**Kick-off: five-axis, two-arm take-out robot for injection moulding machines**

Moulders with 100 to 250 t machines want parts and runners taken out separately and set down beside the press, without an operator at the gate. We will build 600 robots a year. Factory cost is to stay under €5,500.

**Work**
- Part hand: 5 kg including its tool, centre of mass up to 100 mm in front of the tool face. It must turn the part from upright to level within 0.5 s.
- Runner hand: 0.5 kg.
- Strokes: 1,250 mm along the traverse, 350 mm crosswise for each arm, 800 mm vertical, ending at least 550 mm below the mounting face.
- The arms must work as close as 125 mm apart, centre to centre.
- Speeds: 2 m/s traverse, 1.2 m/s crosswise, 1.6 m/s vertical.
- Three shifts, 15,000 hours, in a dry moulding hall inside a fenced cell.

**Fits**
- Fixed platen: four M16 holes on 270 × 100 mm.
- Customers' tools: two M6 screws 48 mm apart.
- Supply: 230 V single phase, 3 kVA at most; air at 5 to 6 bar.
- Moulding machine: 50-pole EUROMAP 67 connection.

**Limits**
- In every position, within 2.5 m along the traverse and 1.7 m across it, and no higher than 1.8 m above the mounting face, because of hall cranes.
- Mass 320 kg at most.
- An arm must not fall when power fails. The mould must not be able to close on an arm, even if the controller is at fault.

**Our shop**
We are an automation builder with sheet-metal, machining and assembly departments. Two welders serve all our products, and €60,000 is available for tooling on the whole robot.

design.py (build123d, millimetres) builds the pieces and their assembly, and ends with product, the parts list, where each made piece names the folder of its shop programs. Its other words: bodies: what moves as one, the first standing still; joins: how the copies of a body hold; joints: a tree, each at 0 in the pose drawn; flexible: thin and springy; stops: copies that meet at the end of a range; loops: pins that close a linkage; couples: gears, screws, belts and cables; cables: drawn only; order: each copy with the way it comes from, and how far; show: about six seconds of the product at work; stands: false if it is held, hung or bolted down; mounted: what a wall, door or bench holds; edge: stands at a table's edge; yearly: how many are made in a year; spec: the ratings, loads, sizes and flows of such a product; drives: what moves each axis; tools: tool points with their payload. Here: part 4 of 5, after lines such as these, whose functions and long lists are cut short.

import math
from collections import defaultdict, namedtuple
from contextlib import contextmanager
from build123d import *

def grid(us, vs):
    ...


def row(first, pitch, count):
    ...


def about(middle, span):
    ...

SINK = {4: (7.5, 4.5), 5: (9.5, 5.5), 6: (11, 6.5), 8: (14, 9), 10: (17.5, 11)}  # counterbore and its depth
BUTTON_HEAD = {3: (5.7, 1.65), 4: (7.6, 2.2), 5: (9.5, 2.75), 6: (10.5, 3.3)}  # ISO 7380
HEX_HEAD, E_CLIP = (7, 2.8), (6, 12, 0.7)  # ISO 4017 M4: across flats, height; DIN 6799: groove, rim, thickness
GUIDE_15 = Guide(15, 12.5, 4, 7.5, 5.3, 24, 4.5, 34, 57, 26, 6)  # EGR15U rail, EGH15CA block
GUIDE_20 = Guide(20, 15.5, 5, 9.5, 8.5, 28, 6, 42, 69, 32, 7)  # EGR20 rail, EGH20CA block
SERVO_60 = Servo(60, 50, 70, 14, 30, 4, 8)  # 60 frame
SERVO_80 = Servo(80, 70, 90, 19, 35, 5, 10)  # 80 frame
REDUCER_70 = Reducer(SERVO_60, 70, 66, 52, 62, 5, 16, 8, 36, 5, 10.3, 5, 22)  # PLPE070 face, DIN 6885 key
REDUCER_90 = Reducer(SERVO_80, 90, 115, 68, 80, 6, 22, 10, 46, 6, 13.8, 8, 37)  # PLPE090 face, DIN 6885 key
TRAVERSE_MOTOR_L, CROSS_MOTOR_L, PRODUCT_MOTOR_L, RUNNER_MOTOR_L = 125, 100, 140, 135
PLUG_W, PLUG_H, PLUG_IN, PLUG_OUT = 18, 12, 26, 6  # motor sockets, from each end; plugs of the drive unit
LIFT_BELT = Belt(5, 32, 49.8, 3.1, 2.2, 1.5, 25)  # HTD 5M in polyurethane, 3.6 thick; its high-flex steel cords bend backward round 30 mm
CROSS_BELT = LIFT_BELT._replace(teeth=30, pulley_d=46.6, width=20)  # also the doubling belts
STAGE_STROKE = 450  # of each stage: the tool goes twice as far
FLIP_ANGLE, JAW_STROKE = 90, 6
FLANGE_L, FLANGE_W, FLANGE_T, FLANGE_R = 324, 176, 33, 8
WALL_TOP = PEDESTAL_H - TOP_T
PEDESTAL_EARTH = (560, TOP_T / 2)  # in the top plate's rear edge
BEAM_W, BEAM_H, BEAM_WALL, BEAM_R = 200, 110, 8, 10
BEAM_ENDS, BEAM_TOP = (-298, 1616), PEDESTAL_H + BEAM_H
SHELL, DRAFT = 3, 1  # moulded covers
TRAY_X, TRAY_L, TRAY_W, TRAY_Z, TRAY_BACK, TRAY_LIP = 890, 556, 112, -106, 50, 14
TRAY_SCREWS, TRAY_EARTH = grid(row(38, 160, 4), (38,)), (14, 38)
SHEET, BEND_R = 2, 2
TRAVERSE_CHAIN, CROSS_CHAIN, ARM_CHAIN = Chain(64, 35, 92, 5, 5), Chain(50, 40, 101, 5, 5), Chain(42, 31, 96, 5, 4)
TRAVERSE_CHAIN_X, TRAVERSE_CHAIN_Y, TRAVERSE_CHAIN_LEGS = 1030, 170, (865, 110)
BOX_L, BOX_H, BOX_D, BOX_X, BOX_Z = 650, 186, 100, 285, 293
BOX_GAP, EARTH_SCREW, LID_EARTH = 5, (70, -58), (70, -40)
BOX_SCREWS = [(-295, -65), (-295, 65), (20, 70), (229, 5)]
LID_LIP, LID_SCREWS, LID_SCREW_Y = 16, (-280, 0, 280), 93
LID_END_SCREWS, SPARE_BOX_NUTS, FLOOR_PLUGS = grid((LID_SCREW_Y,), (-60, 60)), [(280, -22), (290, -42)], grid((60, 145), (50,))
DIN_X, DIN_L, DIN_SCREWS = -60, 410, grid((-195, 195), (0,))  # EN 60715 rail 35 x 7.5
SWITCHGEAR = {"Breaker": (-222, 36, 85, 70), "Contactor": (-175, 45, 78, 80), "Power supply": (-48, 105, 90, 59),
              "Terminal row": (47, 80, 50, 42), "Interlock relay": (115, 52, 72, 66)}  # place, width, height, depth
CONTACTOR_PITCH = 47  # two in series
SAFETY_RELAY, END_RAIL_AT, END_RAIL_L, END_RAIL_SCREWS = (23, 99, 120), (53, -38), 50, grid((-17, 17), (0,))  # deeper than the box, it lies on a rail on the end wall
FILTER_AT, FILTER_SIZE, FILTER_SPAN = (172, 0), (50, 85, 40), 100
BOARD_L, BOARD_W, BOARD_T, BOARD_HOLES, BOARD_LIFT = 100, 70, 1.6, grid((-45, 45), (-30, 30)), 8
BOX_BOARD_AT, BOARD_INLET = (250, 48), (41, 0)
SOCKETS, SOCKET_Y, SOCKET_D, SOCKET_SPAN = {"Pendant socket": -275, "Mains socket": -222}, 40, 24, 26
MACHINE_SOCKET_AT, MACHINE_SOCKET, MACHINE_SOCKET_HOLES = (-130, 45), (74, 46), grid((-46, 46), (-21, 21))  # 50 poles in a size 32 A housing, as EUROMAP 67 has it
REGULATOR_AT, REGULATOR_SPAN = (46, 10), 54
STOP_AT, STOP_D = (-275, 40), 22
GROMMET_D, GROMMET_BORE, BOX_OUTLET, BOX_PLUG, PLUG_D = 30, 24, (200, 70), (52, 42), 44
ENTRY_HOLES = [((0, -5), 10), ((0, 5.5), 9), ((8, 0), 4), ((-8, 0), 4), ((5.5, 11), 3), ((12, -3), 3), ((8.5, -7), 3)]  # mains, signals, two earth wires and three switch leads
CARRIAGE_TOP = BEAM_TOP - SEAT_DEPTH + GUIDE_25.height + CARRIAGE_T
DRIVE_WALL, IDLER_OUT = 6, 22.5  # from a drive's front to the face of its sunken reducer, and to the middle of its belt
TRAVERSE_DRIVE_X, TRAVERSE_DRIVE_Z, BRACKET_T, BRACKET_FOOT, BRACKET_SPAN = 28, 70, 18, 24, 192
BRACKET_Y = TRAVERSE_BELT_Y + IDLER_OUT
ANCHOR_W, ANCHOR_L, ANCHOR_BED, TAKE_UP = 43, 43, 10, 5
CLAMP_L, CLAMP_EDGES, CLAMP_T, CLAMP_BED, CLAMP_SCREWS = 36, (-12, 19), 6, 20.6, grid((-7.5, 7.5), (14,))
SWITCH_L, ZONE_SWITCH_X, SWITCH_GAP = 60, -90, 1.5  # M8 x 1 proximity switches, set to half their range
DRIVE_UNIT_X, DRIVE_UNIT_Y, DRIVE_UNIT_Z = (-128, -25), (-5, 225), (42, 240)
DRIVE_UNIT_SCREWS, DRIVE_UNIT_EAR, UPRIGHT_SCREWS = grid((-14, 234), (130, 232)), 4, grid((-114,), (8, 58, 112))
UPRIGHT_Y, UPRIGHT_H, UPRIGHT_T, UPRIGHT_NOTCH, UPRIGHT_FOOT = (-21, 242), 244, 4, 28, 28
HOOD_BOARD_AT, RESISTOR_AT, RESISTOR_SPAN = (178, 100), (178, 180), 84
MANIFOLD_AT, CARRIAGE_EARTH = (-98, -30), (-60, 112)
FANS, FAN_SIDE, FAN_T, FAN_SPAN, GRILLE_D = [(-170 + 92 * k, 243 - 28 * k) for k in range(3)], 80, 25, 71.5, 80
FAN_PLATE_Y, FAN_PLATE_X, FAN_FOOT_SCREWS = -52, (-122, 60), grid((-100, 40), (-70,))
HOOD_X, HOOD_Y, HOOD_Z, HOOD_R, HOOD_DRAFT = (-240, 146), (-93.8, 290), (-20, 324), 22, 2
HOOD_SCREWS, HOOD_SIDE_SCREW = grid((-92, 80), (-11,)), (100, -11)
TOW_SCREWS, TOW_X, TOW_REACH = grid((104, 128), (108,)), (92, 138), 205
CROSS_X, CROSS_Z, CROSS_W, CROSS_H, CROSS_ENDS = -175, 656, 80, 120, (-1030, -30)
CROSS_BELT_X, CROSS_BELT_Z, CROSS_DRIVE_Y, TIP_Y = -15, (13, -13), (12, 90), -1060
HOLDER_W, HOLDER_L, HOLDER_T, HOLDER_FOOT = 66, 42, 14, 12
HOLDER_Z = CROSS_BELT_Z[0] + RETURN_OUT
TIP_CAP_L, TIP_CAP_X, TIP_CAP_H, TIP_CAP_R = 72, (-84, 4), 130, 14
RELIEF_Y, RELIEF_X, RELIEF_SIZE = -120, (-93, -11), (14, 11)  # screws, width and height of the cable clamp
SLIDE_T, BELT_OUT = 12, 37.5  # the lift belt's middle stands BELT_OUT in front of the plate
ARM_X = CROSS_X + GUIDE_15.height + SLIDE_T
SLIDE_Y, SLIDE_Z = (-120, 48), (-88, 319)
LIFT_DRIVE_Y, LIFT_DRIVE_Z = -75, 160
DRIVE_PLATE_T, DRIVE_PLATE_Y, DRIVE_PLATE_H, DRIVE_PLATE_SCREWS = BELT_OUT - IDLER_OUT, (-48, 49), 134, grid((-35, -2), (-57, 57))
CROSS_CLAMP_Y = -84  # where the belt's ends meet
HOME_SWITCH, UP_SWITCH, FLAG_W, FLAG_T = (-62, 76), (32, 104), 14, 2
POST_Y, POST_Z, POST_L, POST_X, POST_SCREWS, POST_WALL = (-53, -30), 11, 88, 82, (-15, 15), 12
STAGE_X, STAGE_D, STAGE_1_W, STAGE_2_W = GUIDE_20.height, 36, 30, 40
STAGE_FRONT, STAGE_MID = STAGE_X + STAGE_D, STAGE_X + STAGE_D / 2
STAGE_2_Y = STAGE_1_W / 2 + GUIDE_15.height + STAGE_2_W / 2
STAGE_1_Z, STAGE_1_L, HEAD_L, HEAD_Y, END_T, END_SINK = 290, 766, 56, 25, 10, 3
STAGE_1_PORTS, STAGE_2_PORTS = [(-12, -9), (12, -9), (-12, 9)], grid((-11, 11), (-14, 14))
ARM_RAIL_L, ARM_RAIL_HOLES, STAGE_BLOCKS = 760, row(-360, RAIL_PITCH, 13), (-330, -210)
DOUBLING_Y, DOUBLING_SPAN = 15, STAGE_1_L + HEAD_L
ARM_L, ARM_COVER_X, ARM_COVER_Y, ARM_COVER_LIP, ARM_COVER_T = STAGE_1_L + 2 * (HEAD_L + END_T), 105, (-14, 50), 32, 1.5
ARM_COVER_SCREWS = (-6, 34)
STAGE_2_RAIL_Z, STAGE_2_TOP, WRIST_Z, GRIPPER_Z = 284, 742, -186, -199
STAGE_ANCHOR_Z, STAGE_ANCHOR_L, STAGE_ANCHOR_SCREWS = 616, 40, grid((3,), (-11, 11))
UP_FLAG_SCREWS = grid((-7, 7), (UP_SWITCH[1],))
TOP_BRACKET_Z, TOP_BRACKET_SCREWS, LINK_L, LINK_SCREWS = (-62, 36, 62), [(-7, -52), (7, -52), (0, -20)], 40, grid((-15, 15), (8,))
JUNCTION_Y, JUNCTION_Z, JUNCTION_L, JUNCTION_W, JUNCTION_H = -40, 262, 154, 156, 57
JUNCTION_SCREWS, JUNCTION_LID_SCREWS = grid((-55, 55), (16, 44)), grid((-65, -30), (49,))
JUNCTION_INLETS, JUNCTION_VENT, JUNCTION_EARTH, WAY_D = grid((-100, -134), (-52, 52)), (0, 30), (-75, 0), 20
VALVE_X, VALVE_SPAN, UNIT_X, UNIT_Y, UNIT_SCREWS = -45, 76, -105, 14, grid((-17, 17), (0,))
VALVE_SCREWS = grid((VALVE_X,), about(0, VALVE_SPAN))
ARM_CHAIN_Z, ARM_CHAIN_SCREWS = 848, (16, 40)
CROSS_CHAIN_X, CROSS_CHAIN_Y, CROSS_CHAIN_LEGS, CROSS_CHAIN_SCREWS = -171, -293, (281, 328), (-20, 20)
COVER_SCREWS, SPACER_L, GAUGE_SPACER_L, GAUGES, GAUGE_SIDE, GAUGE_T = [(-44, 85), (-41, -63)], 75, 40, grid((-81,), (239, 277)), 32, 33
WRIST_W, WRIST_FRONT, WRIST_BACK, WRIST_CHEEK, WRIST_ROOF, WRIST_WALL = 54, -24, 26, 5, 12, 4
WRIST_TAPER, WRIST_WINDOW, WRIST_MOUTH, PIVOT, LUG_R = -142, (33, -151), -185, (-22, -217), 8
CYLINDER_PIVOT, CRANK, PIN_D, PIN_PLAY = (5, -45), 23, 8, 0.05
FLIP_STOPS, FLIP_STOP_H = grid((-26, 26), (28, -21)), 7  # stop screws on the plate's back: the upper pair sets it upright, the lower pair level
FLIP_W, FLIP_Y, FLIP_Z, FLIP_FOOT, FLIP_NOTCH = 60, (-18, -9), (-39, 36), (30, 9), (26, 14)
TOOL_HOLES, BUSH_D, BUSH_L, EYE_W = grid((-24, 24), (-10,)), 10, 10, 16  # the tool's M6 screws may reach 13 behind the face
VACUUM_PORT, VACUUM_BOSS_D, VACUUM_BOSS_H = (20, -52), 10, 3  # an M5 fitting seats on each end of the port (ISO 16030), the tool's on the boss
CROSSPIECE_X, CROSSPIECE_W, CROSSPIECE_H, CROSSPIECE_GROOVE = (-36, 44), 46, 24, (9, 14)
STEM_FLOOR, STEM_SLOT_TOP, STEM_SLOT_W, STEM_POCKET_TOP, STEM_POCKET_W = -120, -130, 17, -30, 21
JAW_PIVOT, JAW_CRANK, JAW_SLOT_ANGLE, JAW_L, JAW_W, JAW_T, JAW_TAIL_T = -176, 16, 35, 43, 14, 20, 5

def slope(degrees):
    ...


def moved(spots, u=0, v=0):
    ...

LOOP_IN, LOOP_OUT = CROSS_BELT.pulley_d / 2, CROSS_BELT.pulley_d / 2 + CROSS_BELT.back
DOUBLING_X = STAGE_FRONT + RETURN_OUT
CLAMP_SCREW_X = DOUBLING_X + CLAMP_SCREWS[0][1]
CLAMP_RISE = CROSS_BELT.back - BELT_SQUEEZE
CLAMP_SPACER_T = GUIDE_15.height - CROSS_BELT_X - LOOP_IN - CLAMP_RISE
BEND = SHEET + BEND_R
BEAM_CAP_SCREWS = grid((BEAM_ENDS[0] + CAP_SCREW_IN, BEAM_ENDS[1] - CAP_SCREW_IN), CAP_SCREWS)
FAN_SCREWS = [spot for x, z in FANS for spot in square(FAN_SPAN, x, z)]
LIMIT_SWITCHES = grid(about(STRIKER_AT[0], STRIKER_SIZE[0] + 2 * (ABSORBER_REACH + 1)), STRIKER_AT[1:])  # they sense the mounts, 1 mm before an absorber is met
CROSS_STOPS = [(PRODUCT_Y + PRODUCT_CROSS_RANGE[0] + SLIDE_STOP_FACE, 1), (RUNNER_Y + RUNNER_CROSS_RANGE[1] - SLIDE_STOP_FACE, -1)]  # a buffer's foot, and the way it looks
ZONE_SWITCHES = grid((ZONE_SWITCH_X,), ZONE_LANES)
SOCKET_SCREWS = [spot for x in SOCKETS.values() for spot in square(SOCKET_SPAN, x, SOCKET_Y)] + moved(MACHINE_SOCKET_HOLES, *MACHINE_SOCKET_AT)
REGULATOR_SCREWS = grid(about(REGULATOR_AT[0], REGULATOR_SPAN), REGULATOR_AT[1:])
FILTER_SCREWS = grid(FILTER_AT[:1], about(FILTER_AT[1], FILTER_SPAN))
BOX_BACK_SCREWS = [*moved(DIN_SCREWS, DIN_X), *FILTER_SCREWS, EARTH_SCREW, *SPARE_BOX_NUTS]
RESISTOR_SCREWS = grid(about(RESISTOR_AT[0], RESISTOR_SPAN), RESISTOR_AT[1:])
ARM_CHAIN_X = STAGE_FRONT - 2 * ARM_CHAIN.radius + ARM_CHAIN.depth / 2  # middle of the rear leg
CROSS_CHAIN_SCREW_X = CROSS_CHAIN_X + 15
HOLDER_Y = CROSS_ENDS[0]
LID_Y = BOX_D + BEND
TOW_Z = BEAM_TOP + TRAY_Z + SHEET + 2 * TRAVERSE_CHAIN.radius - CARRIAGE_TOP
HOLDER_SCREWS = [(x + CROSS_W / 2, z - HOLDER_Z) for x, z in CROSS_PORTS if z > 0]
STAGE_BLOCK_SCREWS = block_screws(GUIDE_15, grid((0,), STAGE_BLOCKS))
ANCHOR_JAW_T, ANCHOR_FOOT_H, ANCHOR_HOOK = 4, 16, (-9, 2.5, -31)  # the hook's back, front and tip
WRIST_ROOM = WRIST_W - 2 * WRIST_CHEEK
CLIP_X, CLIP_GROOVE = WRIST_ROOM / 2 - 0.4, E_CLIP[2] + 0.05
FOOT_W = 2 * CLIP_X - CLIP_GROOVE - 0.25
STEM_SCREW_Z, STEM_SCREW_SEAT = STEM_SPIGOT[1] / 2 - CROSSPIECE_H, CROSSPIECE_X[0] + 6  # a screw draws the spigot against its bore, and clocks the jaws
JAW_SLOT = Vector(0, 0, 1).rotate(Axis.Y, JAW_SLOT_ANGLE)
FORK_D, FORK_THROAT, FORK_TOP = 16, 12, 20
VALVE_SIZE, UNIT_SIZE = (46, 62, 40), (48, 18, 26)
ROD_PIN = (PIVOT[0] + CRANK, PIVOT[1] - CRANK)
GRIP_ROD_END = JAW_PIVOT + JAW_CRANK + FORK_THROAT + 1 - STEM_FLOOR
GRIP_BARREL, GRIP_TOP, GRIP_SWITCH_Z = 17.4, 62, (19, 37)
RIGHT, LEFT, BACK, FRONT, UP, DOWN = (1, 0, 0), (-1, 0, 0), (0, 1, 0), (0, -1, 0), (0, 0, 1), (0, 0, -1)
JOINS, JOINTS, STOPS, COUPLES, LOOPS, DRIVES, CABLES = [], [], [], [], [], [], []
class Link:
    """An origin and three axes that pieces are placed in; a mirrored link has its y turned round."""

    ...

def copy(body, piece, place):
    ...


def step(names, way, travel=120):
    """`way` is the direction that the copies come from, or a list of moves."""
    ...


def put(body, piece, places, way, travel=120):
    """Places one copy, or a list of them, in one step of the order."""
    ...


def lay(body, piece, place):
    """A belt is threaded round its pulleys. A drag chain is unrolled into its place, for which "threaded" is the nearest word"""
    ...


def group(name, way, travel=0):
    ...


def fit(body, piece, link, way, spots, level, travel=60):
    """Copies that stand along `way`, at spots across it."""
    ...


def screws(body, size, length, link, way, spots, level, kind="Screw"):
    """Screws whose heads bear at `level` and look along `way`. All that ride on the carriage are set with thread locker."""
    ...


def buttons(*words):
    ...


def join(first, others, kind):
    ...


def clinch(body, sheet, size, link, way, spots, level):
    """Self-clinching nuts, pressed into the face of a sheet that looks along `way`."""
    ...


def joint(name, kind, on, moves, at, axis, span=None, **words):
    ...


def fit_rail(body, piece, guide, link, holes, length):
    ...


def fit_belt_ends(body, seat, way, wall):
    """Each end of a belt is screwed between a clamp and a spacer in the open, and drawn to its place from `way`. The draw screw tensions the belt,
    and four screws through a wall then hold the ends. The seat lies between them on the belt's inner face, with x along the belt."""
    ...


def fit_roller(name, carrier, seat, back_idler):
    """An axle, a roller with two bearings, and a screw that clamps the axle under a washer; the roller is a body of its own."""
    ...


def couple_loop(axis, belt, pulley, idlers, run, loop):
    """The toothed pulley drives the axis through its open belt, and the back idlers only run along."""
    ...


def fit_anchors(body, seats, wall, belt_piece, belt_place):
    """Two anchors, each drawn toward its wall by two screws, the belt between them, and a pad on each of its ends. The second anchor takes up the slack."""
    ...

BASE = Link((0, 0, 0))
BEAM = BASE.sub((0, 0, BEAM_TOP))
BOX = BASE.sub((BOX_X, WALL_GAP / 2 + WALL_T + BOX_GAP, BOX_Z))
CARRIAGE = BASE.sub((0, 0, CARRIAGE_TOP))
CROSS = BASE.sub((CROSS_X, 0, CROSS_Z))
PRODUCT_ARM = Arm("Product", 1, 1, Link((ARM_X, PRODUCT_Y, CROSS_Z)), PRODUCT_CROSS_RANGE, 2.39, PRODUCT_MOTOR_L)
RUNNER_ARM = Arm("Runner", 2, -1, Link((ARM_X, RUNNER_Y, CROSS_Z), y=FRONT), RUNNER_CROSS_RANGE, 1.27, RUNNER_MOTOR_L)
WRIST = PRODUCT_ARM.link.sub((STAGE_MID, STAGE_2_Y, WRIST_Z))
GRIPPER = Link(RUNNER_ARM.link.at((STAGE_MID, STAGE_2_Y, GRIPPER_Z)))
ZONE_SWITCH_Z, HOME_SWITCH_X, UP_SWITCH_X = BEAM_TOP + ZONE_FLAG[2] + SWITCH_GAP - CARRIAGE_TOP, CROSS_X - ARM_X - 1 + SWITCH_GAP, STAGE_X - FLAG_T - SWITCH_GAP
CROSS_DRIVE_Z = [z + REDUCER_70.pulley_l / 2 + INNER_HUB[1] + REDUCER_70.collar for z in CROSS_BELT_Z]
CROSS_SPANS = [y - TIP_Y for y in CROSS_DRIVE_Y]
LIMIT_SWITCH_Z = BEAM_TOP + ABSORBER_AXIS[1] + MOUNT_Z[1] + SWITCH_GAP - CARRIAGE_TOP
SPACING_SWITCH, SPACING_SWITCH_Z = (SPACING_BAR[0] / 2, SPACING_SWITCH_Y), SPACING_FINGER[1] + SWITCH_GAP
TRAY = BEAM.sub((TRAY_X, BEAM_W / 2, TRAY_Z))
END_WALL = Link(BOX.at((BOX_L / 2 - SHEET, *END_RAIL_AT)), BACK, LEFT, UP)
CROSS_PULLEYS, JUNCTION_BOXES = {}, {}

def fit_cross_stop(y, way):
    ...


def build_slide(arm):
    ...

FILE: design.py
def build_stages(arm, pulley, idlers, front):
    link, axis, flip = arm.link, f"Y{arm.number}", (0, 0, arm.hand)
    slide, first, second = (f"{arm.name} {word}" for word in ("slide", "first stage", "second stage"))
    stage_1, stage_2 = link.sub((STAGE_MID, 0, STAGE_1_Z)), link.sub((STAGE_MID, STAGE_2_Y, 0))
    with group(first, UP, 900):
        put(first, "First stage", stage_1.place(z=flip), UP)
        fit_rail(first, "Main rail", GUIDE_20, stage_1.sub((-STAGE_D / 2, 0, 0), LEFT, UP), ARM_RAIL_HOLES, 16)
        put(first, "Block 15", [stage_1.place((0, STAGE_1_W / 2 + GUIDE_15.height, z), FRONT, UP) for z in STAGE_BLOCKS], link.way(BACK))
        screws(first, 4, 30, stage_1, FRONT, STAGE_BLOCK_SCREWS, SINK[4][1] - STAGE_1_W / 2)
    top = stage_2.sub((STAGE_D / 2, 0, STAGE_2_TOP))
    with group(second, UP, 1000):
        put(second, f"{arm.name} stage", Location(stage_2.at()), UP)
        fit_rail(second, "Second rail", GUIDE_15, stage_2.sub((0, -STAGE_2_W / 2, STAGE_2_RAIL_Z), FRONT, UP), ARM_RAIL_HOLES, 14)
        put(second, "Up flag", stage_2.place((-STAGE_D / 2, 0, UP_SWITCH[1]), flip), LEFT)
        buttons(second, 4, 8, stage_2, LEFT, UP_FLAG_SCREWS, -STAGE_D / 2 - FLAG_T)
        anchor = stage_2.sub((STAGE_D / 2, 0, STAGE_ANCHOR_Z))
        put(second, "Stage anchor", anchor.place(z=flip), RIGHT)
        screws(second, 5, 16, anchor, RIGHT, STAGE_ANCHOR_SCREWS, ANCHOR_FOOT_H - SINK[5][1])
        put(second, f"{arm.name} top bracket", Location(top.at()), RIGHT)
        buttons(second, 4, 8, top, RIGHT, TOP_BRACKET_SCREWS, SHEET)
        put(second, "Chain end", top.place(), UP)
        buttons(second, 3, 6, top, RIGHT, LINK_SCREWS, SHEET)
    returns, seats = [], []
    for way, word in ((DOWN, "lower"), (UP, "upper")):
        middle, end = way[2] * DOUBLING_SPAN / 2, way[2] * (ARM_L - END_T) / 2
        put(first, "Pulley block", stage_1.place((0, 0, middle), flip), RIGHT)
        put(first, "End plate", link.place((0, 0, STAGE_1_Z + end), flip), link.way(FRONT), 60)
        screws(first, 5, 80, stage_1, way, STAGE_1_PORTS, way[2] * (ARM_L / 2 - END_SINK))
        returns.append(fit_roller(f"{axis} {word} pulley", first, stage_1.sub((STAGE_D / 2, DOUBLING_Y, middle), RIGHT), False))
        seats.append(link.sub((BELT_OUT, -STAGE_1_W / 2, STAGE_1_Z + way[2] * (ARM_L / 2 - END_T)), FRONT, (0, 0, -way[2])))
    run = fit_anchors(first, seats[::-1], END_T, "Lift belt", link.place((BELT_OUT, -STAGE_1_W / 2 - ANCHOR_BED, STAGE_1_Z + TAKE_UP / 2), FRONT, UP))
    couple_loop(axis, LIFT_BELT, pulley, idlers, run, lay(slide, "Lift belt loop", front.place((0, 0, IDLER_OUT))))
    belt = lay(first, "Doubling belt", link.place((DOUBLING_X, DOUBLING_Y, STAGE_1_Z), RIGHT, UP))
    seat = Link(link.at((DOUBLING_X, DOUBLING_Y - LOOP_IN, POST_Z))).sub((0, 0, 0), (0, -arm.hand, 0), (0, 0, -arm.hand))
    held = fit_belt_ends(slide, seat, (-arm.hand, 0, 0), POST_WALL)
    towed = put(second, "Belt clamp", link.place((DOUBLING_X, DOUBLING_Y + LOOP_IN, STAGE_ANCHOR_Z), BACK, flip), link.way(FRONT), 20)
    buttons(second, 4, 12, link, BACK, [(CLAMP_SCREW_X, STAGE_ANCHOR_Z + u) for u, _ in CLAMP_SCREWS], DOUBLING_Y + LOOP_IN + CLAMP_RISE + ANCHOR_JAW_T)
    put(first, "Arm cover", link.place((ARM_COVER_X, 0, STAGE_1_Z), flip), RIGHT)
    buttons(first, 3, 8, link, RIGHT, grid(ARM_COVER_SCREWS, about(STAGE_1_Z, ARM_L - END_T)), ARM_COVER_X + ARM_COVER_T)
    joint(axis, "slide", slide, first, link.at((STAGE_X, 0, 0)), DOWN, [0, STAGE_STROKE])
    joint(f"{axis} doubling", "slide", first, second, link.at((STAGE_MID, STAGE_1_W / 2 + GUIDE_15.height, 0)), DOWN, [0, STAGE_STROKE])
    COUPLES.append({"follows": f"{axis} doubling", "drive": axis, "ratio": 1, "between": [towed, held], "belt": belt})
    COUPLES.append({"follows": f"{axis} lower pulley", "drive": f"{axis} upper pulley", "between": returns, "belt": belt})


def build_wrist():
    body, pivot, rear = "Product second stage", WRIST.sub((0, *PIVOT)), WRIST.sub((0, *CYLINDER_PIVOT))
    with group("wrist housing", DOWN, 120):
        housing = put(body, "Wrist housing", WRIST.place(), DOWN)
        join(housing, fit(body, "Long grommet", WRIST, UP, [(0, 0)], -WRIST_ROOF, 20), "snap")
    screws(body, 5, 25, WRIST, DOWN, STAGE_2_PORTS, -WRIST_ROOF)
    along = (WRIST.at((0, *ROD_PIN)) - rear.at()).normalized()
    tilted = rear.place(z=tuple(-along))
    cylinder = step([copy("flip cylinder", "Flip cylinder", tilted), copy("flip rod", "Flip cylinder rod", tilted)], BACK, 80)
    with group("flip plate", FRONT, 80):
        plate = put("flip plate", "Flip plate", pivot.place(), UP)
        for way in (RIGHT, LEFT):
            join(plate, put("flip plate", "Bush", pivot.place((way[0] * (FOOT_W / 2 - BUSH_L), 0, 0), way), way, 20), "press")
        fit("flip plate", "Thin nut M4", pivot, BACK, FLIP_STOPS, FLIP_Y[1], 10)
        stops = screws("flip plate", 4, 8, pivot, BACK, FLIP_STOPS, FLIP_Y[1] + FLIP_STOP_H - HEX_HEAD[1], "Hexagon screw")
    fit(body, "Wrist pin", WRIST, RIGHT, [PIVOT, CYLINDER_PIVOT], 0)
    put(body, "E-clip", [WRIST.place((x - E_CLIP[2] / 2, *spot), RIGHT, DOWN) for spot in (PIVOT, CYLINDER_PIVOT) for x in (-CLIP_X, CLIP_X)], BACK, 60)
    join(plate, fit("flip plate", "Dowel 8x40", WRIST, RIGHT, [ROD_PIN], -20), "press")
    put(body, "Push-in fitting", WRIST.place((-WRIST_ROOM / 2, *VACUUM_PORT), RIGHT), [(3.5, 0, 0), (0, 40, 0)])
    joint("C", "hinge", body, "flip plate", pivot.at(), RIGHT, [0, FLIP_ANGLE])
    STOPS.extend({"joint": "C", "at": angle, "between": [screw, housing]} for angle, screw in zip((0, FLIP_ANGLE), stops))
    joint("cylinder swing", "hinge", body, "flip cylinder", rear.at(), RIGHT, [-4, 4])
    joint("cylinder stroke", "slide", "flip cylinder", "flip rod", rear.at(), -along, [0, 2 * CRANK])
    LOOPS.append({"between": ["flip rod", "flip plate"], "at": tuple(WRIST.at((0, *ROD_PIN))), "axis": RIGHT})
    DRIVES.append({"joint": "C", "by": cylinder, "rated": 11, "peak": 13, "speed": 225})  # pulling: 475 and 570 N at 5 and 6 bar, on a lever of 23 at the ends; it pushes the plate upright with a fifth more


def build_gripper():
    body, pivot = "Runner second stage", GRIPPER.sub((0, 0, JAW_PIVOT))
    put(body, "Crosspiece", GRIPPER.place(), DOWN)
    screws(body, 5, 30, GRIPPER, DOWN, STAGE_2_PORTS, SINK[5][1] - CROSSPIECE_H)
    with group("gripper", DOWN, 60):
        stem = put(body, "Gripper stem", GRIPPER.place(), DOWN)
        floor = GRIPPER.place((0, 0, STEM_FLOOR))
        cylinder = step([copy(body, "Grip cylinder", floor), copy("grip rod", "Grip cylinder rod", floor)], [(0, 0, 0.5 - GRIP_ROD_END), (-40, 0, 0)])
        join(cylinder[0], put(body, "Grip switch", floor, LEFT, 30), "clamp")
        put("grip rod", "Thin nut M5", pivot.place((0, 0, JAW_CRANK + FORK_TOP)), DOWN, 60)
        fork = put("grip rod", "Rod fork", pivot.place((0, 0, JAW_CRANK)), DOWN, 60)
        for k, way in enumerate((RIGHT, LEFT), 1):
            jaw = pivot.sub((0, 0, 0), x=way)
            put(f"jaw {k}", "Jaw", jaw.place(), way, 40)
            joint(f"jaw {k}", "hinge", body, f"jaw {k}", pivot.at(), jaw.way(FRONT), [0, 11])
            LOOPS.append({"between": [f"jaw {k}", "grip rod"], "at": tuple(pivot.at((0, 0, JAW_CRANK))), "axis": BACK, "type": "slot", "along": tuple(jaw.way(JAW_SLOT))})
        join(stem, fit(body, "Dowel 4x24", pivot, BACK, [(0, 0)], -12, 40), "press")
        join(fork, fit("grip rod", "Dowel 3x16", pivot, BACK, [(0, JAW_CRANK)], -8, 40), "press")
    screws(body, 6, 25, GRIPPER, LEFT, [(0, STEM_SCREW_Z)], STEM_SCREW_SEAT)
    joint("grip", "slide", body, "grip rod", pivot.at((0, 0, JAW_CRANK)), UP, [0, JAW_STROKE])
    DRIVES.append({"joint": "grip", "by": cylinder, "rated": 90, "peak": 110, "speed": 60})  # bore 16 at 5 and 6 bar, less the spring


def build_arm(arm):
    with group(f"{arm.name} arm", FRONT, 950):
        build_stages(arm, *build_slide(arm))
        build_wrist() if arm is PRODUCT_ARM else build_gripper()


def build_cross_belts():
    fit_cross_stop(*CROSS_STOPS[0])
    for arm, way in ((PRODUCT_ARM, UP), (RUNNER_ARM, DOWN)):
        k, holder = arm.number, CROSS.sub((-CROSS_W / 2, HOLDER_Y, way[2] * HOLDER_Z), way, (way[2], 0, 0))
        with group(f"X{k} return", FRONT, 80):
            put("carriage", "Pulley holder", holder.place(), UP)
            roller = fit_roller(f"X{k} return pulley", "carriage", CROSS.sub((CROSS_BELT_X, TIP_Y, way[2] * HOLDER_Z), (0, 0, -way[2])), False)
        screws("carriage", 6, 25, holder, FRONT, HOLDER_SCREWS, -HOLDER_FOOT)
        belt = lay("carriage", f"Cross belt {k}", CROSS.place((CROSS_BELT_X, TIP_Y + CROSS_SPANS[k - 1] / 2, CROSS_BELT_Z[k - 1]), x=BACK))
        seat = Link(arm.link.at((-SLIDE_T - CLAMP_SPACER_T - CLAMP_RISE, CROSS_CLAMP_Y, CROSS_BELT_Z[k - 1]))).sub((0, 0, 0), RIGHT, (0, arm.hand, 0))
        clamp = fit_belt_ends(f"{arm.name} slide", seat, LEFT, SLIDE_T)
        COUPLES.append({"follows": f"X{k} pulley", "drive": f"X{k}", "ratio": -360 / (CROSS_BELT.pitch * CROSS_BELT.teeth), "between": [CROSS_PULLEYS[k], clamp], "belt": belt})
        COUPLES.append({"follows": f"X{k} return pulley", "drive": f"X{k} pulley", "between": [roller, CROSS_PULLEYS[k]], "belt": belt})

def dress_slide(arm):
    """Chains, air parts and covers."""
    link, body = arm.link, f"{arm.name} slide"
    box = link.sub((-SLIDE_T, JUNCTION_Y, JUNCTION_Z))
    lay(body, "Cross chain", link.place((CROSS_CHAIN_X, CROSS_CHAIN_Y, JUNCTION_Z - CROSS_CHAIN.radius), x=FRONT))
    buttons(body, 4, 6, box, UP, grid((CROSS_CHAIN_SCREW_X + SLIDE_T,), CROSS_CHAIN_SCREWS), SHEET)
    lay(body, "Arm chain", link.place((STAGE_FRONT - ARM_CHAIN.radius, STAGE_2_Y, ARM_CHAIN_Z), RIGHT, UP))
    foot = link.sub((ARM_CHAIN_X, STAGE_2_Y, JUNCTION_Z))
    put(body, "Chain foot", foot.place(x=(arm.hand, 0, 0)), link.way(BACK), 60)
    for way in (BACK, FRONT):
        buttons(body, 4, 6, foot, way, grid((0,), ARM_CHAIN_SCREWS), way[1] * (ARM_CHAIN.width / 2 + SHEET))
    join(JUNCTION_BOXES[arm.number], fit(body, "Small grommet", box, UP, [s for s in JUNCTION_INLETS if s[1] > 0], 0, 70), "snap")
    fit(body, "Earth lug", box, DOWN, [JUNCTION_EARTH], 0, 10)
    buttons(body, 4, 6, box, DOWN, [JUNCTION_EARTH], -1)
    put(body, "Valve block", box.place((VALVE_X, 0, SHEET)), UP)
    screws(body, 4, 14, box, UP, VALVE_SCREWS, SHEET + 10)
    for piece, way in (("Terminal block", 1), ("Vacuum ejector", -1))[:1 + (arm is PRODUCT_ARM)]:
        put(body, piece, box.place((UNIT_X, way * UNIT_Y, SHEET)), UP)
        screws(body, 4, 14, box, UP, moved(UNIT_SCREWS, UNIT_X, way * UNIT_Y), SHEET + 10)
    put(body, "Junction lid", box.place((0, 0, JUNCTION_H + BEND)), UP)
    for way in (BACK, FRONT):
        buttons(body, 4, 6, box, way, JUNCTION_LID_SCREWS, way[1] * (JUNCTION_W / 2 + SHEET))
    put(body, f"{arm.name} cover", Location(link.at()), link.way(FRONT), 105)
    buttons(body, 5, 10, link, RIGHT, COVER_SCREWS, SPACER_L + SHELL + 0.15)


def fit_board(body, link):
    fit(body, "Board spacer", link, UP, BOARD_HOLES, 0, 20)
    put(body, "Relay board", link.place((0, 0, BOARD_LIFT)), link.way(UP), 40)
    screws(body, 3, 6, link, UP, BOARD_HOLES, BOARD_LIFT + BOARD_T)


def build_electrics():
    put("carriage", "Air manifold", CARRIAGE.place((*MANIFOLD_AT, 0)), UP)
    screws("carriage", 4, 16, CARRIAGE, UP, moved(UNIT_SCREWS, *MANIFOLD_AT), 10)
    fit("carriage", "Earth lug", CARRIAGE, UP, [CARRIAGE_EARTH], 0)
    buttons("carriage", 4, 6, CARRIAGE, UP, [CARRIAGE_EARTH], 1)
    upright = CARRIAGE.sub((DRIVE_UNIT_X[0], 0, 0))
    with group("drive upright", UP, 300):
        put("carriage", "Drive upright", upright.place(), UP)
        put("carriage", "Braking resistor", upright.place((-UPRIGHT_T, *RESISTOR_AT), LEFT, UP), LEFT)
        buttons("carriage", 4, 6, upright, LEFT, RESISTOR_SCREWS, -UPRIGHT_T - 2)
        fit_board("carriage", upright.sub((-UPRIGHT_T, *HOOD_BOARD_AT), LEFT, FRONT))
    buttons("carriage", 5, 12, CARRIAGE, UP, UPRIGHT_SCREWS, UPRIGHT_T)
    put("carriage", "Drive unit", upright.place(), UP, 300)
    buttons("carriage", 4, 8, upright, RIGHT, DRIVE_UNIT_SCREWS, DRIVE_UNIT_EAR)
    with group("fan plate", UP, 300):
        clinch("carriage", put("carriage", "Fan plate", CARRIAGE.place((0, FAN_PLATE_Y, 0)), UP), 4, CARRIAGE, BACK, FAN_SCREWS, FAN_PLATE_Y + SHEET)
    buttons("carriage", 5, 10, CARRIAGE, UP, FAN_FOOT_SCREWS, SHEET)
    fit("carriage", "Fan", CARRIAGE, FRONT, FANS, FAN_PLATE_Y)
    buttons("carriage", 4, 30, CARRIAGE, FRONT, FAN_SCREWS, FAN_PLATE_Y - FAN_T)
    relief = CROSS.sub((0, RELIEF_Y, CROSS_H / 2))
    put("carriage", "Cable clamp", relief.place(), UP, 30)
    screws("carriage", 4, 18, relief, UP, grid(RELIEF_X, (0,)), RELIEF_SIZE[1])
    fit("carriage", "Nut M4", relief, DOWN, grid(RELIEF_X[:1], (0,)), -SHEET, 20)

    fit("frame", "Box spacer", BOX, BACK, BOX_SCREWS, -BOX_GAP)
    with group("control box", BACK, 120):
        box = put("frame", "Control box", BOX.place(), BACK)
        clinch("frame", box, 4, BOX, FRONT, BOX_BACK_SCREWS, 0)
        clinch("frame", box, 3, BOX, FRONT, moved(BOARD_HOLES, *BOX_BOARD_AT), 0)
        clinch("frame", box, 3, BOX, UP, SOCKET_SCREWS, SHEET - BOX_H / 2)
        clinch("frame", box, 4, BOX, RIGHT, REGULATOR_SCREWS, SHEET - BOX_L / 2)
        clinch("frame", box, 4, END_WALL, FRONT, END_RAIL_SCREWS, -SHEET)
        for way in (UP, DOWN):
            clinch("frame", box, 4, BOX, way, grid(LID_SCREWS, (LID_SCREW_Y,)), way[2] * (SHEET - BOX_H / 2))
        for way in (RIGHT, LEFT):
            clinch("frame", box, 4, BOX, way, LID_END_SCREWS, way[0] * (SHEET - BOX_L / 2))
    buttons("frame", 6, 16, BOX, BACK, BOX_SCREWS, SHEET)
    rail = put("frame", "End rail", END_WALL.place(), LEFT, 60)
    buttons("frame", 4, 6, END_WALL, BACK, END_RAIL_SCREWS, 1)
    join(rail, put("frame", "Safety relay", END_WALL.place(), LEFT, 60), "snap")
    rail = put("frame", "DIN rail", BOX.place((DIN_X, SHEET, 0)), BACK)
    buttons("frame", 4, 6, BOX, BACK, moved(DIN_SCREWS, DIN_X), SHEET + 1)
    for name, (x, *_) in SWITCHGEAR.items():
        for shift in (0, CONTACTOR_PITCH) if name == "Contactor" else (0,):
            join(rail, put("frame", name, BOX.place((x + shift, SHEET, 0)), BACK), "snap")
    fit("frame", "Earth lug", BOX, BACK, [EARTH_SCREW], SHEET)
    buttons("frame", 4, 6, BOX, BACK, [EARTH_SCREW], SHEET + 1)
    put("frame", "Line filter", BOX.place((FILTER_AT[0], SHEET, FILTER_AT[1]), BACK), BACK)
    buttons("frame", 4, 6, BOX, BACK, FILTER_SCREWS, SHEET + 2)
    fit_board("frame", BOX.sub((BOX_BOARD_AT[0], SHEET, BOX_BOARD_AT[1]), BACK))
    for name, x in SOCKETS.items():
        fit("frame", name, BOX, DOWN, [(x, SOCKET_Y)], -BOX_H / 2)
    fit("frame", "Machine socket", BOX, DOWN, [MACHINE_SOCKET_AT], -BOX_H / 2)
    buttons("frame", 3, 8, BOX, DOWN, SOCKET_SCREWS, -BOX_H / 2 - 3)
    put("frame", "Filter regulator", BOX.place((-BOX_L / 2, *REGULATOR_AT), LEFT, UP), LEFT)
    buttons("frame", 4, 6, BOX, LEFT, REGULATOR_SCREWS, -BOX_L / 2 - 2)
    join(box, fit("frame", "Large grommet", BOX, UP, [BOX_OUTLET], BOX_H / 2 - SHEET, 30), "snap")
    join(box, fit("frame", "Blind grommet", BOX, RIGHT, [BOX_PLUG], BOX_L / 2 - SHEET, 30), "snap")
    join(box, fit("frame", "Floor plug", BOX, DOWN, FLOOR_PLUGS, SHEET - BOX_H / 2, 30), "snap")
    with group("box lid", BACK, 60):
        lid = put("frame", "Box lid", BOX.place((0, LID_Y, 0)), BACK)
        clinch("frame", lid, 4, BOX, BACK, [LID_EARTH], LID_Y)
        join(lid, put("frame", "Lid gasket", BOX.place((0, LID_Y - SHEET, 0)), FRONT, 30), "glue")
        fit("frame", "Earth lug", BOX, FRONT, [LID_EARTH], LID_Y - SHEET)
        buttons("frame", 4, 6, BOX, FRONT, [LID_EARTH], LID_Y - SHEET - 1)
        fit("frame", "Stop button", BOX, BACK, [STOP_AT], LID_Y)
        fit("frame", "Stop button nut", BOX, FRONT, [STOP_AT], LID_Y - SHEET)
    for way in (UP, DOWN):
        buttons("frame", 4, 6, BOX, way, grid(LID_SCREWS, (LID_SCREW_Y,)), way[2] * (BOX_H / 2 + SHEET))
    for way in (RIGHT, LEFT):
        buttons("frame", 4, 6, BOX, way, LID_END_SCREWS, way[0] * (BOX_L / 2 + SHEET))


HOOD_SCREW_SEAT = (HOOD_SIDE_SCREW[1] - BUTTON_HEAD[4][0] / 2 - HOOD_Z[0]) * slope(HOOD_DRAFT)


def fit_covers():
    put("carriage", "Hood", CARRIAGE.place(), UP, 400)
    buttons("carriage", 4, 10, CARRIAGE, FRONT, HOOD_SCREWS, HOOD_Y[0] + HOOD_SCREW_SEAT)
    buttons("carriage", 4, 10, CARRIAGE, RIGHT, [HOOD_SIDE_SCREW], HOOD_X[1] - HOOD_SCREW_SEAT)
    tip = CROSS.sub((0, CROSS_ENDS[0], 0))
    put("carriage", "Tip cap", tip.place(), FRONT)
    for way in (UP, DOWN):
        buttons("carriage", 4, 10, tip, way, [(-CROSS_W / 2, -HOLDER_FOOT / 2)], way[2] * (TIP_CAP_H / 2 - 0.1))
    for x, way in zip(BEAM_ENDS, (LEFT, RIGHT)):
        put("frame", "Beam cap", BEAM.place((x, 0, -BEAM_H / 2), x=way), way)
    buttons("frame", 4, 10, BEAM, UP, BEAM_CAP_SCREWS, SHELL + 0.17)


# ================================================================ cables and air lines
POWER, SIGNAL, AIR, EARTH, RED_LEAD = "black rubber", "#303030 plastic", "#181818 plastic", "#7ab317 plastic", "red plastic"
LINES = ((7, POWER, 10.5), (6, SIGNAL, -10.5), (6, SIGNAL, -3.5), (6, AIR, 3.5), (3, EARTH, 16))  # motor, encoder, signals, air and earth, each with its lane in a crosswise chain


def cable(d, finish, *legs):
    """Legs are (body, link, corner, ...). A corner is bent at three diameters, or at a radius that follows its x, y and z."""
    corners = [(body, link.at(spot[:3]), spot[3] if spot[3:] else 3 * d) for body, link, *spots in legs for spot in spots]
    ways = [(b[1] - a[1]).normalized() for a, b in zip(corners, corners[1:])]
    through = []
    for (body, corner, radius), before, after in zip(corners, ways[:1] + ways, ways + ways[-1:]):
        reach = radius * slope(before.get_angle(after) / 2)
        for spot, way in ((corner - before * reach, before), (corner + after * reach, after)):
            if not through or math.dist(spot, through[-1][1]) > 1:
                through.append([body, tuple(spot), tuple(way)])
    CABLES.append({"d": d, "finish": finish, "through": through})


def terminal(name, side, y, shift=0):
    """A terminal on the top (1) or the underside (-1) of a device on the DIN rail."""
    x, _, height, _ = SWITCHGEAR[name]
    return x + shift, y, side * height / 2


def jumper(d, start, end, z, finish=POWER):
    cable(d, finish, ("frame", BOX, start, (*start[:2], z), (*end[:2], z), end))


def wire_control_box():
    def wire(d, finish, *corners):
        cable(d, finish, ("frame", BOX, *corners))

    def machine(k):
        return MACHINE_SOCKET_AT[0] + 12 * (k - 2), MACHINE_SOCKET_AT[1], floor

    floor, lane = 14 - BOX_H / 2, END_RAIL_AT[0]
    mains, pendant = [(SOCKETS[name], SOCKET_Y, floor) for name in ("Mains socket", "Pendant socket")]
    inlet, outlet = [(FILTER_AT[0], 20, FILTER_AT[1] + side * FILTER_SIZE[1] / 2) for side in (1, -1)]
    wire(8, POWER, mains, terminal("Breaker", -1, SOCKET_Y))
    jumper(6, terminal("Breaker", 1, 20), inlet, 80)
    jumper(6, outlet, terminal("Contactor", -1, 14), -72)
    jumper(6, terminal("Contactor", 1, 30), terminal("Contactor", 1, 30, CONTACTOR_PITCH), 60)
    jumper(6, terminal("Contactor", -1, 14, CONTACTOR_PITCH), terminal("Terminal row", -1, 14, -28), -62)
    jumper(4, (outlet[0], 32, outlet[2]), terminal("Power supply", -1, 24), -80)
    jumper(4, terminal("Power supply", -1, 36, 15), terminal("Terminal row", -1, 26, -15), -64)

    safety = [(x, lane, END_RAIL_AT[1] + SAFETY_RELAY[1] / 2) for x in row(BOX_L / 2 - 12, -16, 5)]
    stop, (x, _, z) = (STOP_AT[0], LID_Y - 36, STOP_AT[1]), safety[4]
    wire(4, SIGNAL, stop, (stop[0], lane, stop[2]), (stop[0], lane, 84), (*safety[0][:2], 84), safety[0])
    for k in (0, 1):  # coil and mirror contact
        jumper(4, safety[1 + k], terminal("Contactor", 1, lane, k * CONTACTOR_PITCH), 79 - 5 * k, SIGNAL)
    jumper(4, safety[3], terminal("Terminal row", 1, 24, -16), 69, SIGNAL)  # its 24 V, the pendant's stop, and stop and safe torque off for the drive unit
    end = machine(4)
    wire(4, SIGNAL, safety[4], (x, lane, z + 18), (x, 90, z + 18), (x, 90, -64), (end[0], 90, -64), (*end[:2], -64), end)  # the machine's stop channels and the robot's
    jumper(4, terminal("Terminal row", 1, 10, -4), terminal("Interlock relay", 1, 12), 52, SIGNAL)  # 24 V for the switches, and the contacts that the controller reads back
    jumper(4, terminal("Interlock relay", -1, 44), machine(3), -58, SIGNAL)  # mould area free
    jumper(4, machine(2), terminal("Terminal row", -1, 26, -4), -53, SIGNAL)  # the machine's mould and ejector signals
    (near, far), face, z = about(BOX_BOARD_AT[0], 2 * BOARD_INLET[0]), SHEET + BOARD_LIFT + BOARD_T, BOX_BOARD_AT[1]
    start = machine(1)
    wire(4, SIGNAL, start, (*start[:2], -58), (start[0], 82, -58), (FILTER_AT[0], 82, -58), (far, 82, z), (far, face, z))
    start = terminal("Terminal row", 1, 28, 13)
    wire(4, SIGNAL, start, (*start[:2], z), (near, 36, z), (near, face, z))
    end = terminal("Terminal row", -1, 26, -32)
    wire(4, SIGNAL, pendant, (*pendant[:2], -52), (-245, 74, -52), (end[0], 74, -52), (*end[:2], -52), end)

    jumper(3, (mains[0] + 7, *mains[1:]), terminal("Terminal row", -1, 8, 8), -60, EARTH)
    earth, (x, z) = terminal("Terminal row", -1, 24, 36), LID_EARTH
    wire(3, EARTH, earth, (*earth[:2], z), (earth[0], 50, z), (x + 110, 75, z), (x + 5, LID_Y - SHEET - 2, z))  # long enough to lay the lid aside
    earth = terminal("Terminal row", -1, 14, 34)
    wire(3, EARTH, earth, (*earth[:2], EARTH_SCREW[1]), (EARTH_SCREW[0] - 5, 14, EARTH_SCREW[1]), (EARTH_SCREW[0] - 5, SHEET + 1, EARTH_SCREW[1]))
    earth, (hole, d) = terminal("Terminal row", 1, 16, 37), ENTRY_HOLES[3]
    hole, (x, z), face = moved([hole], *BOX_OUTLET)[0], moved([PEDESTAL_EARTH], 0, WALL_TOP)[0], FLANGE_W / 2 + 1 + d / 2
    cable(d, EARTH, ("frame", BOX, earth, (*earth[:2], 46), (*hole, 46), (*hole, BOX_H / 2 + 16)), ("frame", BASE, (x - 30, face + 18, z), (x - 5, face, z)))
    lug = TRAY_EARTH[0] - 5, SHEET + 1 + d / 2, TRAY_EARTH[1]
    cable(d, EARTH, ("frame", BASE, (x + 5, face, z), (x + 40, BEAM_W / 2 + 6, z)), ("frame", TRAY, (-30, lug[1], lug[2]), lug))


def through_traverse_chain(y):
    """Into the chain's lower leg, round its bend and out of the upper leg."""
    chain, radius = TRAVERSE_CHAIN, TRAVERSE_CHAIN.radius - TRAVERSE_CHAIN.depth / 2
    bend = TRAVERSE_CHAIN_X + radius
    return ("frame", BASE, (bend, y, TRAVERSE_LOW, radius), (bend, y, TRAVERSE_LOW + 2 * radius, radius),
            (TRAVERSE_CHAIN_X - TRAVERSE_CHAIN_LEGS[0] + chain.depth, y, TRAVERSE_LOW + 2 * radius))


TRAVERSE_LOW = BEAM_TOP + TRAY_Z + SHEET + TRAVERSE_CHAIN.depth / 2
TRAVERSE_HIGH = TOW_Z - TRAVERSE_CHAIN.depth / 2
UNIT_FRONT, UNIT_TOP, UNIT_SIDE = DRIVE_UNIT_Y[0] - PLUG_OUT, DRIVE_UNIT_Z[1] + PLUG_OUT, DRIVE_UNIT_X[1] + PLUG_OUT


def wire_traverse():
    for d, finish, shift, lane, z in ((10, POWER, -5, 155, 212), (9, SIGNAL, 5.5, 173, 200)):
        start, (x, y) = terminal("Terminal row", 1, 18, 12 + 2 * shift), BOX_OUTLET
        rise, out = TRAVERSE_LOW - BOX_Z, lane - BOX.at().Y
        cable(d, finish, ("frame", BOX, start, (*start[:2], 60), (x, y + shift, 60), (x, y + shift, rise), (x + 150, out, rise)), through_traverse_chain(lane),
              ("carriage", CARRIAGE, (TOW_X[1], lane, TRAVERSE_HIGH), (80, lane, TRAVERSE_HIGH), (80, lane, z), (UNIT_SIDE, lane, z)))
    start, lane, (x, y), (lug_x, lug_y) = terminal("Terminal row", 1, 28, 34), 164, BOX_OUTLET, CARRIAGE_EARTH
    cable(4, EARTH, ("frame", BOX, start, (*start[:2], 40), (x + 8, y, 40), (x + 8, y, rise - 11), (x + 160, lane - BOX.at().Y, rise)), through_traverse_chain(lane),
          ("carriage", CARRIAGE, (TOW_X[1], lane, TRAVERSE_HIGH), (lug_x, lane, TRAVERSE_HIGH), (lug_x, lug_y + 5, 2.5)))
    port, lane, (x, y) = (-BOX_L / 2 - 32, REGULATOR_AT[0] + 20, REGULATOR_AT[1]), 187, MANIFOLD_AT
    out = lane - BOX.at().Y
    cable(8, AIR, ("frame", BOX, port, (port[0], out, port[2]), (port[0], out, TRAVERSE_LOW - BOX_Z)), through_traverse_chain(lane),
          ("carriage", CARRIAGE, (TOW_X[1], lane, TRAVERSE_HIGH), (-30, lane, TRAVERSE_HIGH), (x - 4, lane, 18), (x - 4, y + UNIT_SIZE[1] / 2, 18)))


def wire_carriage():
    def wire(d, finish, *corners):
        cable(d, finish, ("carriage", CARRIAGE, *corners))

    x, top, flange = TRAVERSE_DRIVE_X, TRAVERSE_DRIVE_Z + SERVO_80.side / 2 + PLUG_H, BRACKET_Y + DRIVE_WALL + REDUCER_90.length
    power, encoder = flange + PLUG_IN, flange + TRAVERSE_MOTOR_L - PLUG_IN
    wire(7, POWER, (x, power, top), (x, power, 180), (UNIT_SIDE, power, 180))
    wire(6, SIGNAL, (x, encoder, top), (x, encoder, 150), (x, 205, 195), (UNIT_SIDE, 205, 195))
    x, (near, far) = CROSS_X + CROSS_BELT_X, CROSS_DRIVE_Y
    flanges = [CROSS_Z - CARRIAGE_TOP + z + REDUCER_70.length for z in CROSS_DRIVE_Z]
    (power, encoder), (power_2, encoder_2) = [(z + PLUG_IN, z + CROSS_MOTOR_L - PLUG_IN) for z in flanges]
    y, y_2 = near - SERVO_60.side / 2 - PLUG_H / 2, far + SERVO_60.side / 2 + PLUG_H
    wire(7, POWER, (x + PLUG_W / 2, y, power), (-150, y, power), (-120, -35, power), (-80, -35, power), (-80, UNIT_FRONT, power))
    wire(6, SIGNAL, (x + PLUG_W / 2, y, encoder), (-100, y, encoder), (-100, 20, encoder), (-100, 20, UNIT_TOP))
    wire(7, POWER, (x, y_2, power_2), (x, 170, power_2), (x, 170, 280), (-100, 170, 280), (-100, 170, UNIT_TOP))
    wire(6, SIGNAL, (x, y_2, encoder_2), (x, y_2 + 20, encoder_2), (x, y_2 + 20, 280), (-100, 140, 280), (-100, 140, UNIT_TOP))
    back = DRIVE_UNIT_X[0] - UPRIGHT_T
    wire(5, POWER, (back - 10, 200, RESISTOR_AT[1] + 18), (back - 10, 200, 270), (-106, 200, 270), (-106, 200, UNIT_TOP))
    board = back - BOARD_LIFT - BOARD_T
    for y, plug in zip(about(HOOD_BOARD_AT[0], 2 * BOARD_INLET[0]), (140, 200)):  # contacts, then supply and inputs
        wire(5, SIGNAL, (board, y, HOOD_BOARD_AT[1]), (board - 32, y, HOOD_BOARD_AT[1]), (board - 32, y, 295), (-90, plug, 295), (-90, plug, UNIT_TOP))
    for k, (x, z) in enumerate(FANS):
        for finish, up in ((RED_LEAD, 1), (POWER, -1)):
            wire(1.6, finish, (x, FAN_PLATE_Y, z + up), (x, FAN_PLATE_Y + 10, z + up), (10 * k - 60, FAN_PLATE_Y + 10, 196 + up), (10 * k - 60, UNIT_FRONT, 196 + up))
    for spot, face in ((ZONE_SWITCHES[0], ZONE_SWITCH_Z), (LIMIT_SWITCHES[0], LIMIT_SWITCH_Z)):
        wire(3, SIGNAL, (*spot, face + SWITCH_L), (*spot, DRIVE_UNIT_Z[0]))
    x, y = LIMIT_SWITCHES[1]
    wire(3, SIGNAL, (x, y, LIMIT_SWITCH_Z + SWITCH_L), (x, y, 30), (x + 14, y, 46), (x + 14, y, 195), (20, 155, 195), (UNIT_SIDE, 155, 195))


def wire_cross_chain(arm):
    """From the drive unit and the manifold along the top of the beam, through the chain, to the lift motor and the junction box."""
    link, slide, radius = arm.link, f"{arm.name} slide", CROSS_CHAIN.radius - CROSS_CHAIN.depth / 2
    high, bend = JUNCTION_Z - CROSS_CHAIN.depth / 2, CROSS_CHAIN_Y - radius
    low, lying = high - 2 * radius, CROSS_Z + CROSS_H / 2 + 5 - CARRIAGE_TOP
    flange, socket = DRIVE_PLATE_T - DRIVE_WALL - REDUCER_90.length, (LIFT_DRIVE_Y + PLUG_W / 2, LIFT_DRIVE_Z + SERVO_80.side / 2 + PLUG_H / 2)
    box, (inlet_x, inlet_y) = link.sub((-SLIDE_T, JUNCTION_Y, JUNCTION_Z)), JUNCTION_INLETS[-1]
    for k, (d, finish, lane) in enumerate(LINES):
        middle, z = (-215.5, 165) if arm is PRODUCT_ARM else (-243.5, lying)
        x, y = middle + arm.hand * lane, -33 - 7 * k
        if finish == AIR:
            port = MANIFOLD_AT[0] + 5 * arm.hand
            start = [(port, MANIFOLD_AT[1], UNIT_SIZE[2]), (port, MANIFOLD_AT[1], z - 30), (port - 30, -25, z), (x, -25, z)]
        elif finish == EARTH:
            start = [(-44, UNIT_FRONT, z), (-44, -30, z), (-60, -30, z + 8), (x + 30, -30, z + 8), (x, -45, z)]
        else:
            start = [(12 * k - 80, UNIT_FRONT, z), (12 * k - 80, y, z), (x, y, z)]
        chain_x, chain_z = ARM_X + CROSS_CHAIN_X + lane, CROSS_Z + low - CARRIAGE_TOP
        turn = [(x, -560, lying), (chain_x, -650, chain_z)] if arm.hand > 0 else [(x, -520 + lane, lying), (chain_x, -520 + lane, chain_z)]
        lane += CROSS_CHAIN_X
        if k < 2:
            plug = flange - (PLUG_IN, arm.motor_l - PLUG_IN)[k]
            end = [(slide, link, (lane, 14, high), (plug, 14, socket[1]), (plug, *socket))]
        elif finish == EARTH:
            end = [(slide, link, (lane, -2, high)), (slide, box, (-115, 38, -14), (JUNCTION_EARTH[0] - 4, 4, -2))]
        else:
            side = inlet_y + (3.5, -3.5)[k - 2]
            inside = [(inlet_x, side, 30), (inlet_x - 8, UNIT_Y, 24), (UNIT_X - 11, UNIT_Y, 24)] if k == 2 else [(inlet_x, side, 36), (-95, 21, 36), (VALVE_X - VALVE_SIZE[0] / 2, 21, 36)]
            end = [(slide, link, (lane, JUNCTION_Y + side - 18, high)), (slide, box, (inlet_x, side, -20), *inside)]
        cable(d, finish, ("carriage", CARRIAGE, *start, (x, -80, z), (x, RELIEF_Y + 12, lying), *turn),
              (slide, link, (lane, CROSS_CHAIN_Y + CROSS_CHAIN_LEGS[1] - 20, low), (lane, bend, low, radius), (lane, bend, high, radius)), *end)


def wire_slide(arm):
    link, slide = arm.link, f"{arm.name} slide"
    box, (vent_y, vent_z) = link.sub((-SLIDE_T, JUNCTION_Y, JUNCTION_Z)), JUNCTION_VENT

    def into_box(d, finish, start, shift, end):
        y, z = vent_y + shift[0], vent_z + shift[1]
        cable(d, finish, (slide, link, *start), (slide, box, (SLIDE_T + 10, y, z), (-11, y, z), (-11, y, 54.5), (*end[:2], 54.5), end))

    def to_valves(d, finish, y):
        cable(d, finish, (slide, box, (UNIT_X + 11, y, 22), (VALVE_X - VALVE_SIZE[0] / 2, y, 22)))

    (y, z), tail = HOME_SWITCH, HOME_SWITCH_X + SWITCH_L
    into_box(3, SIGNAL, [(tail, y, z), (66, y, z), (66, y, 250), (10, y, JUNCTION_Z + vent_z + 5.5)], (0, 5.5), (UNIT_X + 6, UNIT_Y, UNIT_SIZE[2]))
    if arm is PRODUCT_ARM:
        for k, (y, z) in enumerate(GAUGES):
            into_box(4, SIGNAL, [(GAUGE_SPACER_L, y + 10, z), (10, y + 10, z), (10, y + 10, JUNCTION_Z + vent_z + 20 * k)], (10 * k - 5, 0), (UNIT_X - 6 * k, UNIT_Y, UNIT_SIZE[2]))
            side, low = vent_y + 6 * k - 3, vent_z - 5  # sensing tubes: one to the valves' supply, one to the ejector
            end = [(-11, side, low), (-11, side, 50), (UNIT_X + 7, -UNIT_Y, 50), (UNIT_X + 7, -UNIT_Y, UNIT_SIZE[2])] if k else [(VALVE_X + VALVE_SIZE[0] / 2, side, low)]
            cable(4, AIR, (slide, link, (GAUGE_SPACER_L, y + 10, z - 10), (24, y + 10, z - 10)), (slide, box, (SLIDE_T + 16, side, low), *end))
        to_valves(6, AIR, -UNIT_Y - 2)  # the ejector's air
    to_valves(4, SIGNAL, UNIT_Y - 7)  # the valves' coils
    x, side = JUNCTION_INLETS[-1]
    if arm is PRODUCT_ARM:
        tail, edge = SPACING_SWITCH_Z + SWITCH_L, (-SLIDE_T - 6, SLIDE_Y[1] + 8)
        cable(3, SIGNAL, (slide, link, (*SPACING_SWITCH, tail), (*SPACING_SWITCH, tail + 15), (*edge, tail + 15), (*edge, 150), (-56, 4, 205)),
              (slide, box, (x - 6, side - 12, -32), (x - 6, side, -14), (x - 6, side, 19), (UNIT_X - 3, side - 16, 19), (UNIT_X - 3, UNIT_Y + 9, 19)))


def wire_arm(arm):
    """From the junction box through the arm's chain and down inside the second stage."""
    link, slide, second = arm.link, f"{arm.name} slide", f"{arm.name} second stage"
    box, (inlet_x, inlet_y), radius = link.sub((-SLIDE_T, JUNCTION_Y, JUNCTION_Z)), JUNCTION_INLETS[1], ARM_CHAIN.radius - ARM_CHAIN.depth / 2
    valve = VALVE_SIZE[1] / 2
    reeds = [(UNIT_X + 6, UNIT_Y + 9, 20), (inlet_x, inlet_y - 5, 20)]
    if arm is PRODUCT_ARM:
        hand, lines = WRIST, [(4, AIR, (5, 3), [(VALVE_X - 10, valve, 22), (VALVE_X - 10, inlet_y + 3, 22), (inlet_x + 5, inlet_y + 3, 22)], [(3, 22, -34), (3, 31, -50), (3, 31, -64.5)]),
                              (4, AIR, (4, -3), [(VALVE_X + 10, valve, 32), (VALVE_X + 10, inlet_y - 3, 32), (inlet_x + 4, inlet_y - 3, 32)], [(11, 22, -34), (11, 30, -52), (11, 30, -110), (0, 29, -140), (0, 29, -158.5)]),
                              (6, AIR, (-4, 3), [(UNIT_X, -UNIT_Y, UNIT_SIZE[2]), (UNIT_X, -UNIT_Y, 47), (inlet_x - 4, inlet_y + 3, 47)], [(-17, VACUUM_PORT[0], -36), (-17, VACUUM_PORT[0], VACUUM_PORT[1] + 4)]),
                              (4, SIGNAL, (-2, -5), [reeds[0], (inlet_x - 2, inlet_y - 5, 20)], [(-8, 20, -36), (-8, 29, -55), (-8, 28, -80), (-8, 26, -93)])]
    else:
        hand, lines = link.sub((STAGE_MID, STAGE_2_Y, GRIPPER_Z)), [
            (4, AIR, (2.3, 0), [(VALVE_X - 10, valve, 22), (VALVE_X - 10, inlet_y, 22), (inlet_x + 2.3, inlet_y, 22)], [(2.3, 0, STEM_POCKET_TOP - 6), (0, 0, STEM_FLOOR + GRIP_TOP + 6), (0, 0, STEM_FLOOR + GRIP_TOP)]),
            (4, SIGNAL, (-2.3, 0), [reeds[0], (inlet_x - 2.3, inlet_y, 20)], [(-2.3, 0, STEM_POCKET_TOP - 6), (-12.5, 0, STEM_FLOOR + GRIP_TOP), (-12.5, 0, STEM_FLOOR + GRIP_SWITCH_Z[1])])]
    for d, finish, (u, v), start, end in lines:
        rear, front, y = ARM_CHAIN_X + u, ARM_CHAIN_X + 2 * radius + u, STAGE_2_Y + v
        cable(d, finish, (slide, box, *start, (inlet_x + u, inlet_y + v, -22)),
              (slide, link, (rear, y, JUNCTION_Z - 22), (rear, y, ARM_CHAIN_Z + radius, radius), (front, y, ARM_CHAIN_Z + radius, radius), (front, y, ARM_CHAIN_Z - 30)),
              (second, link, (front, y, STAGE_2_TOP + LINK_L / 2), (STAGE_MID + u, y, STAGE_2_TOP - 100)), (second, hand, (u, v, -WRIST_ROOF - 9), *end))
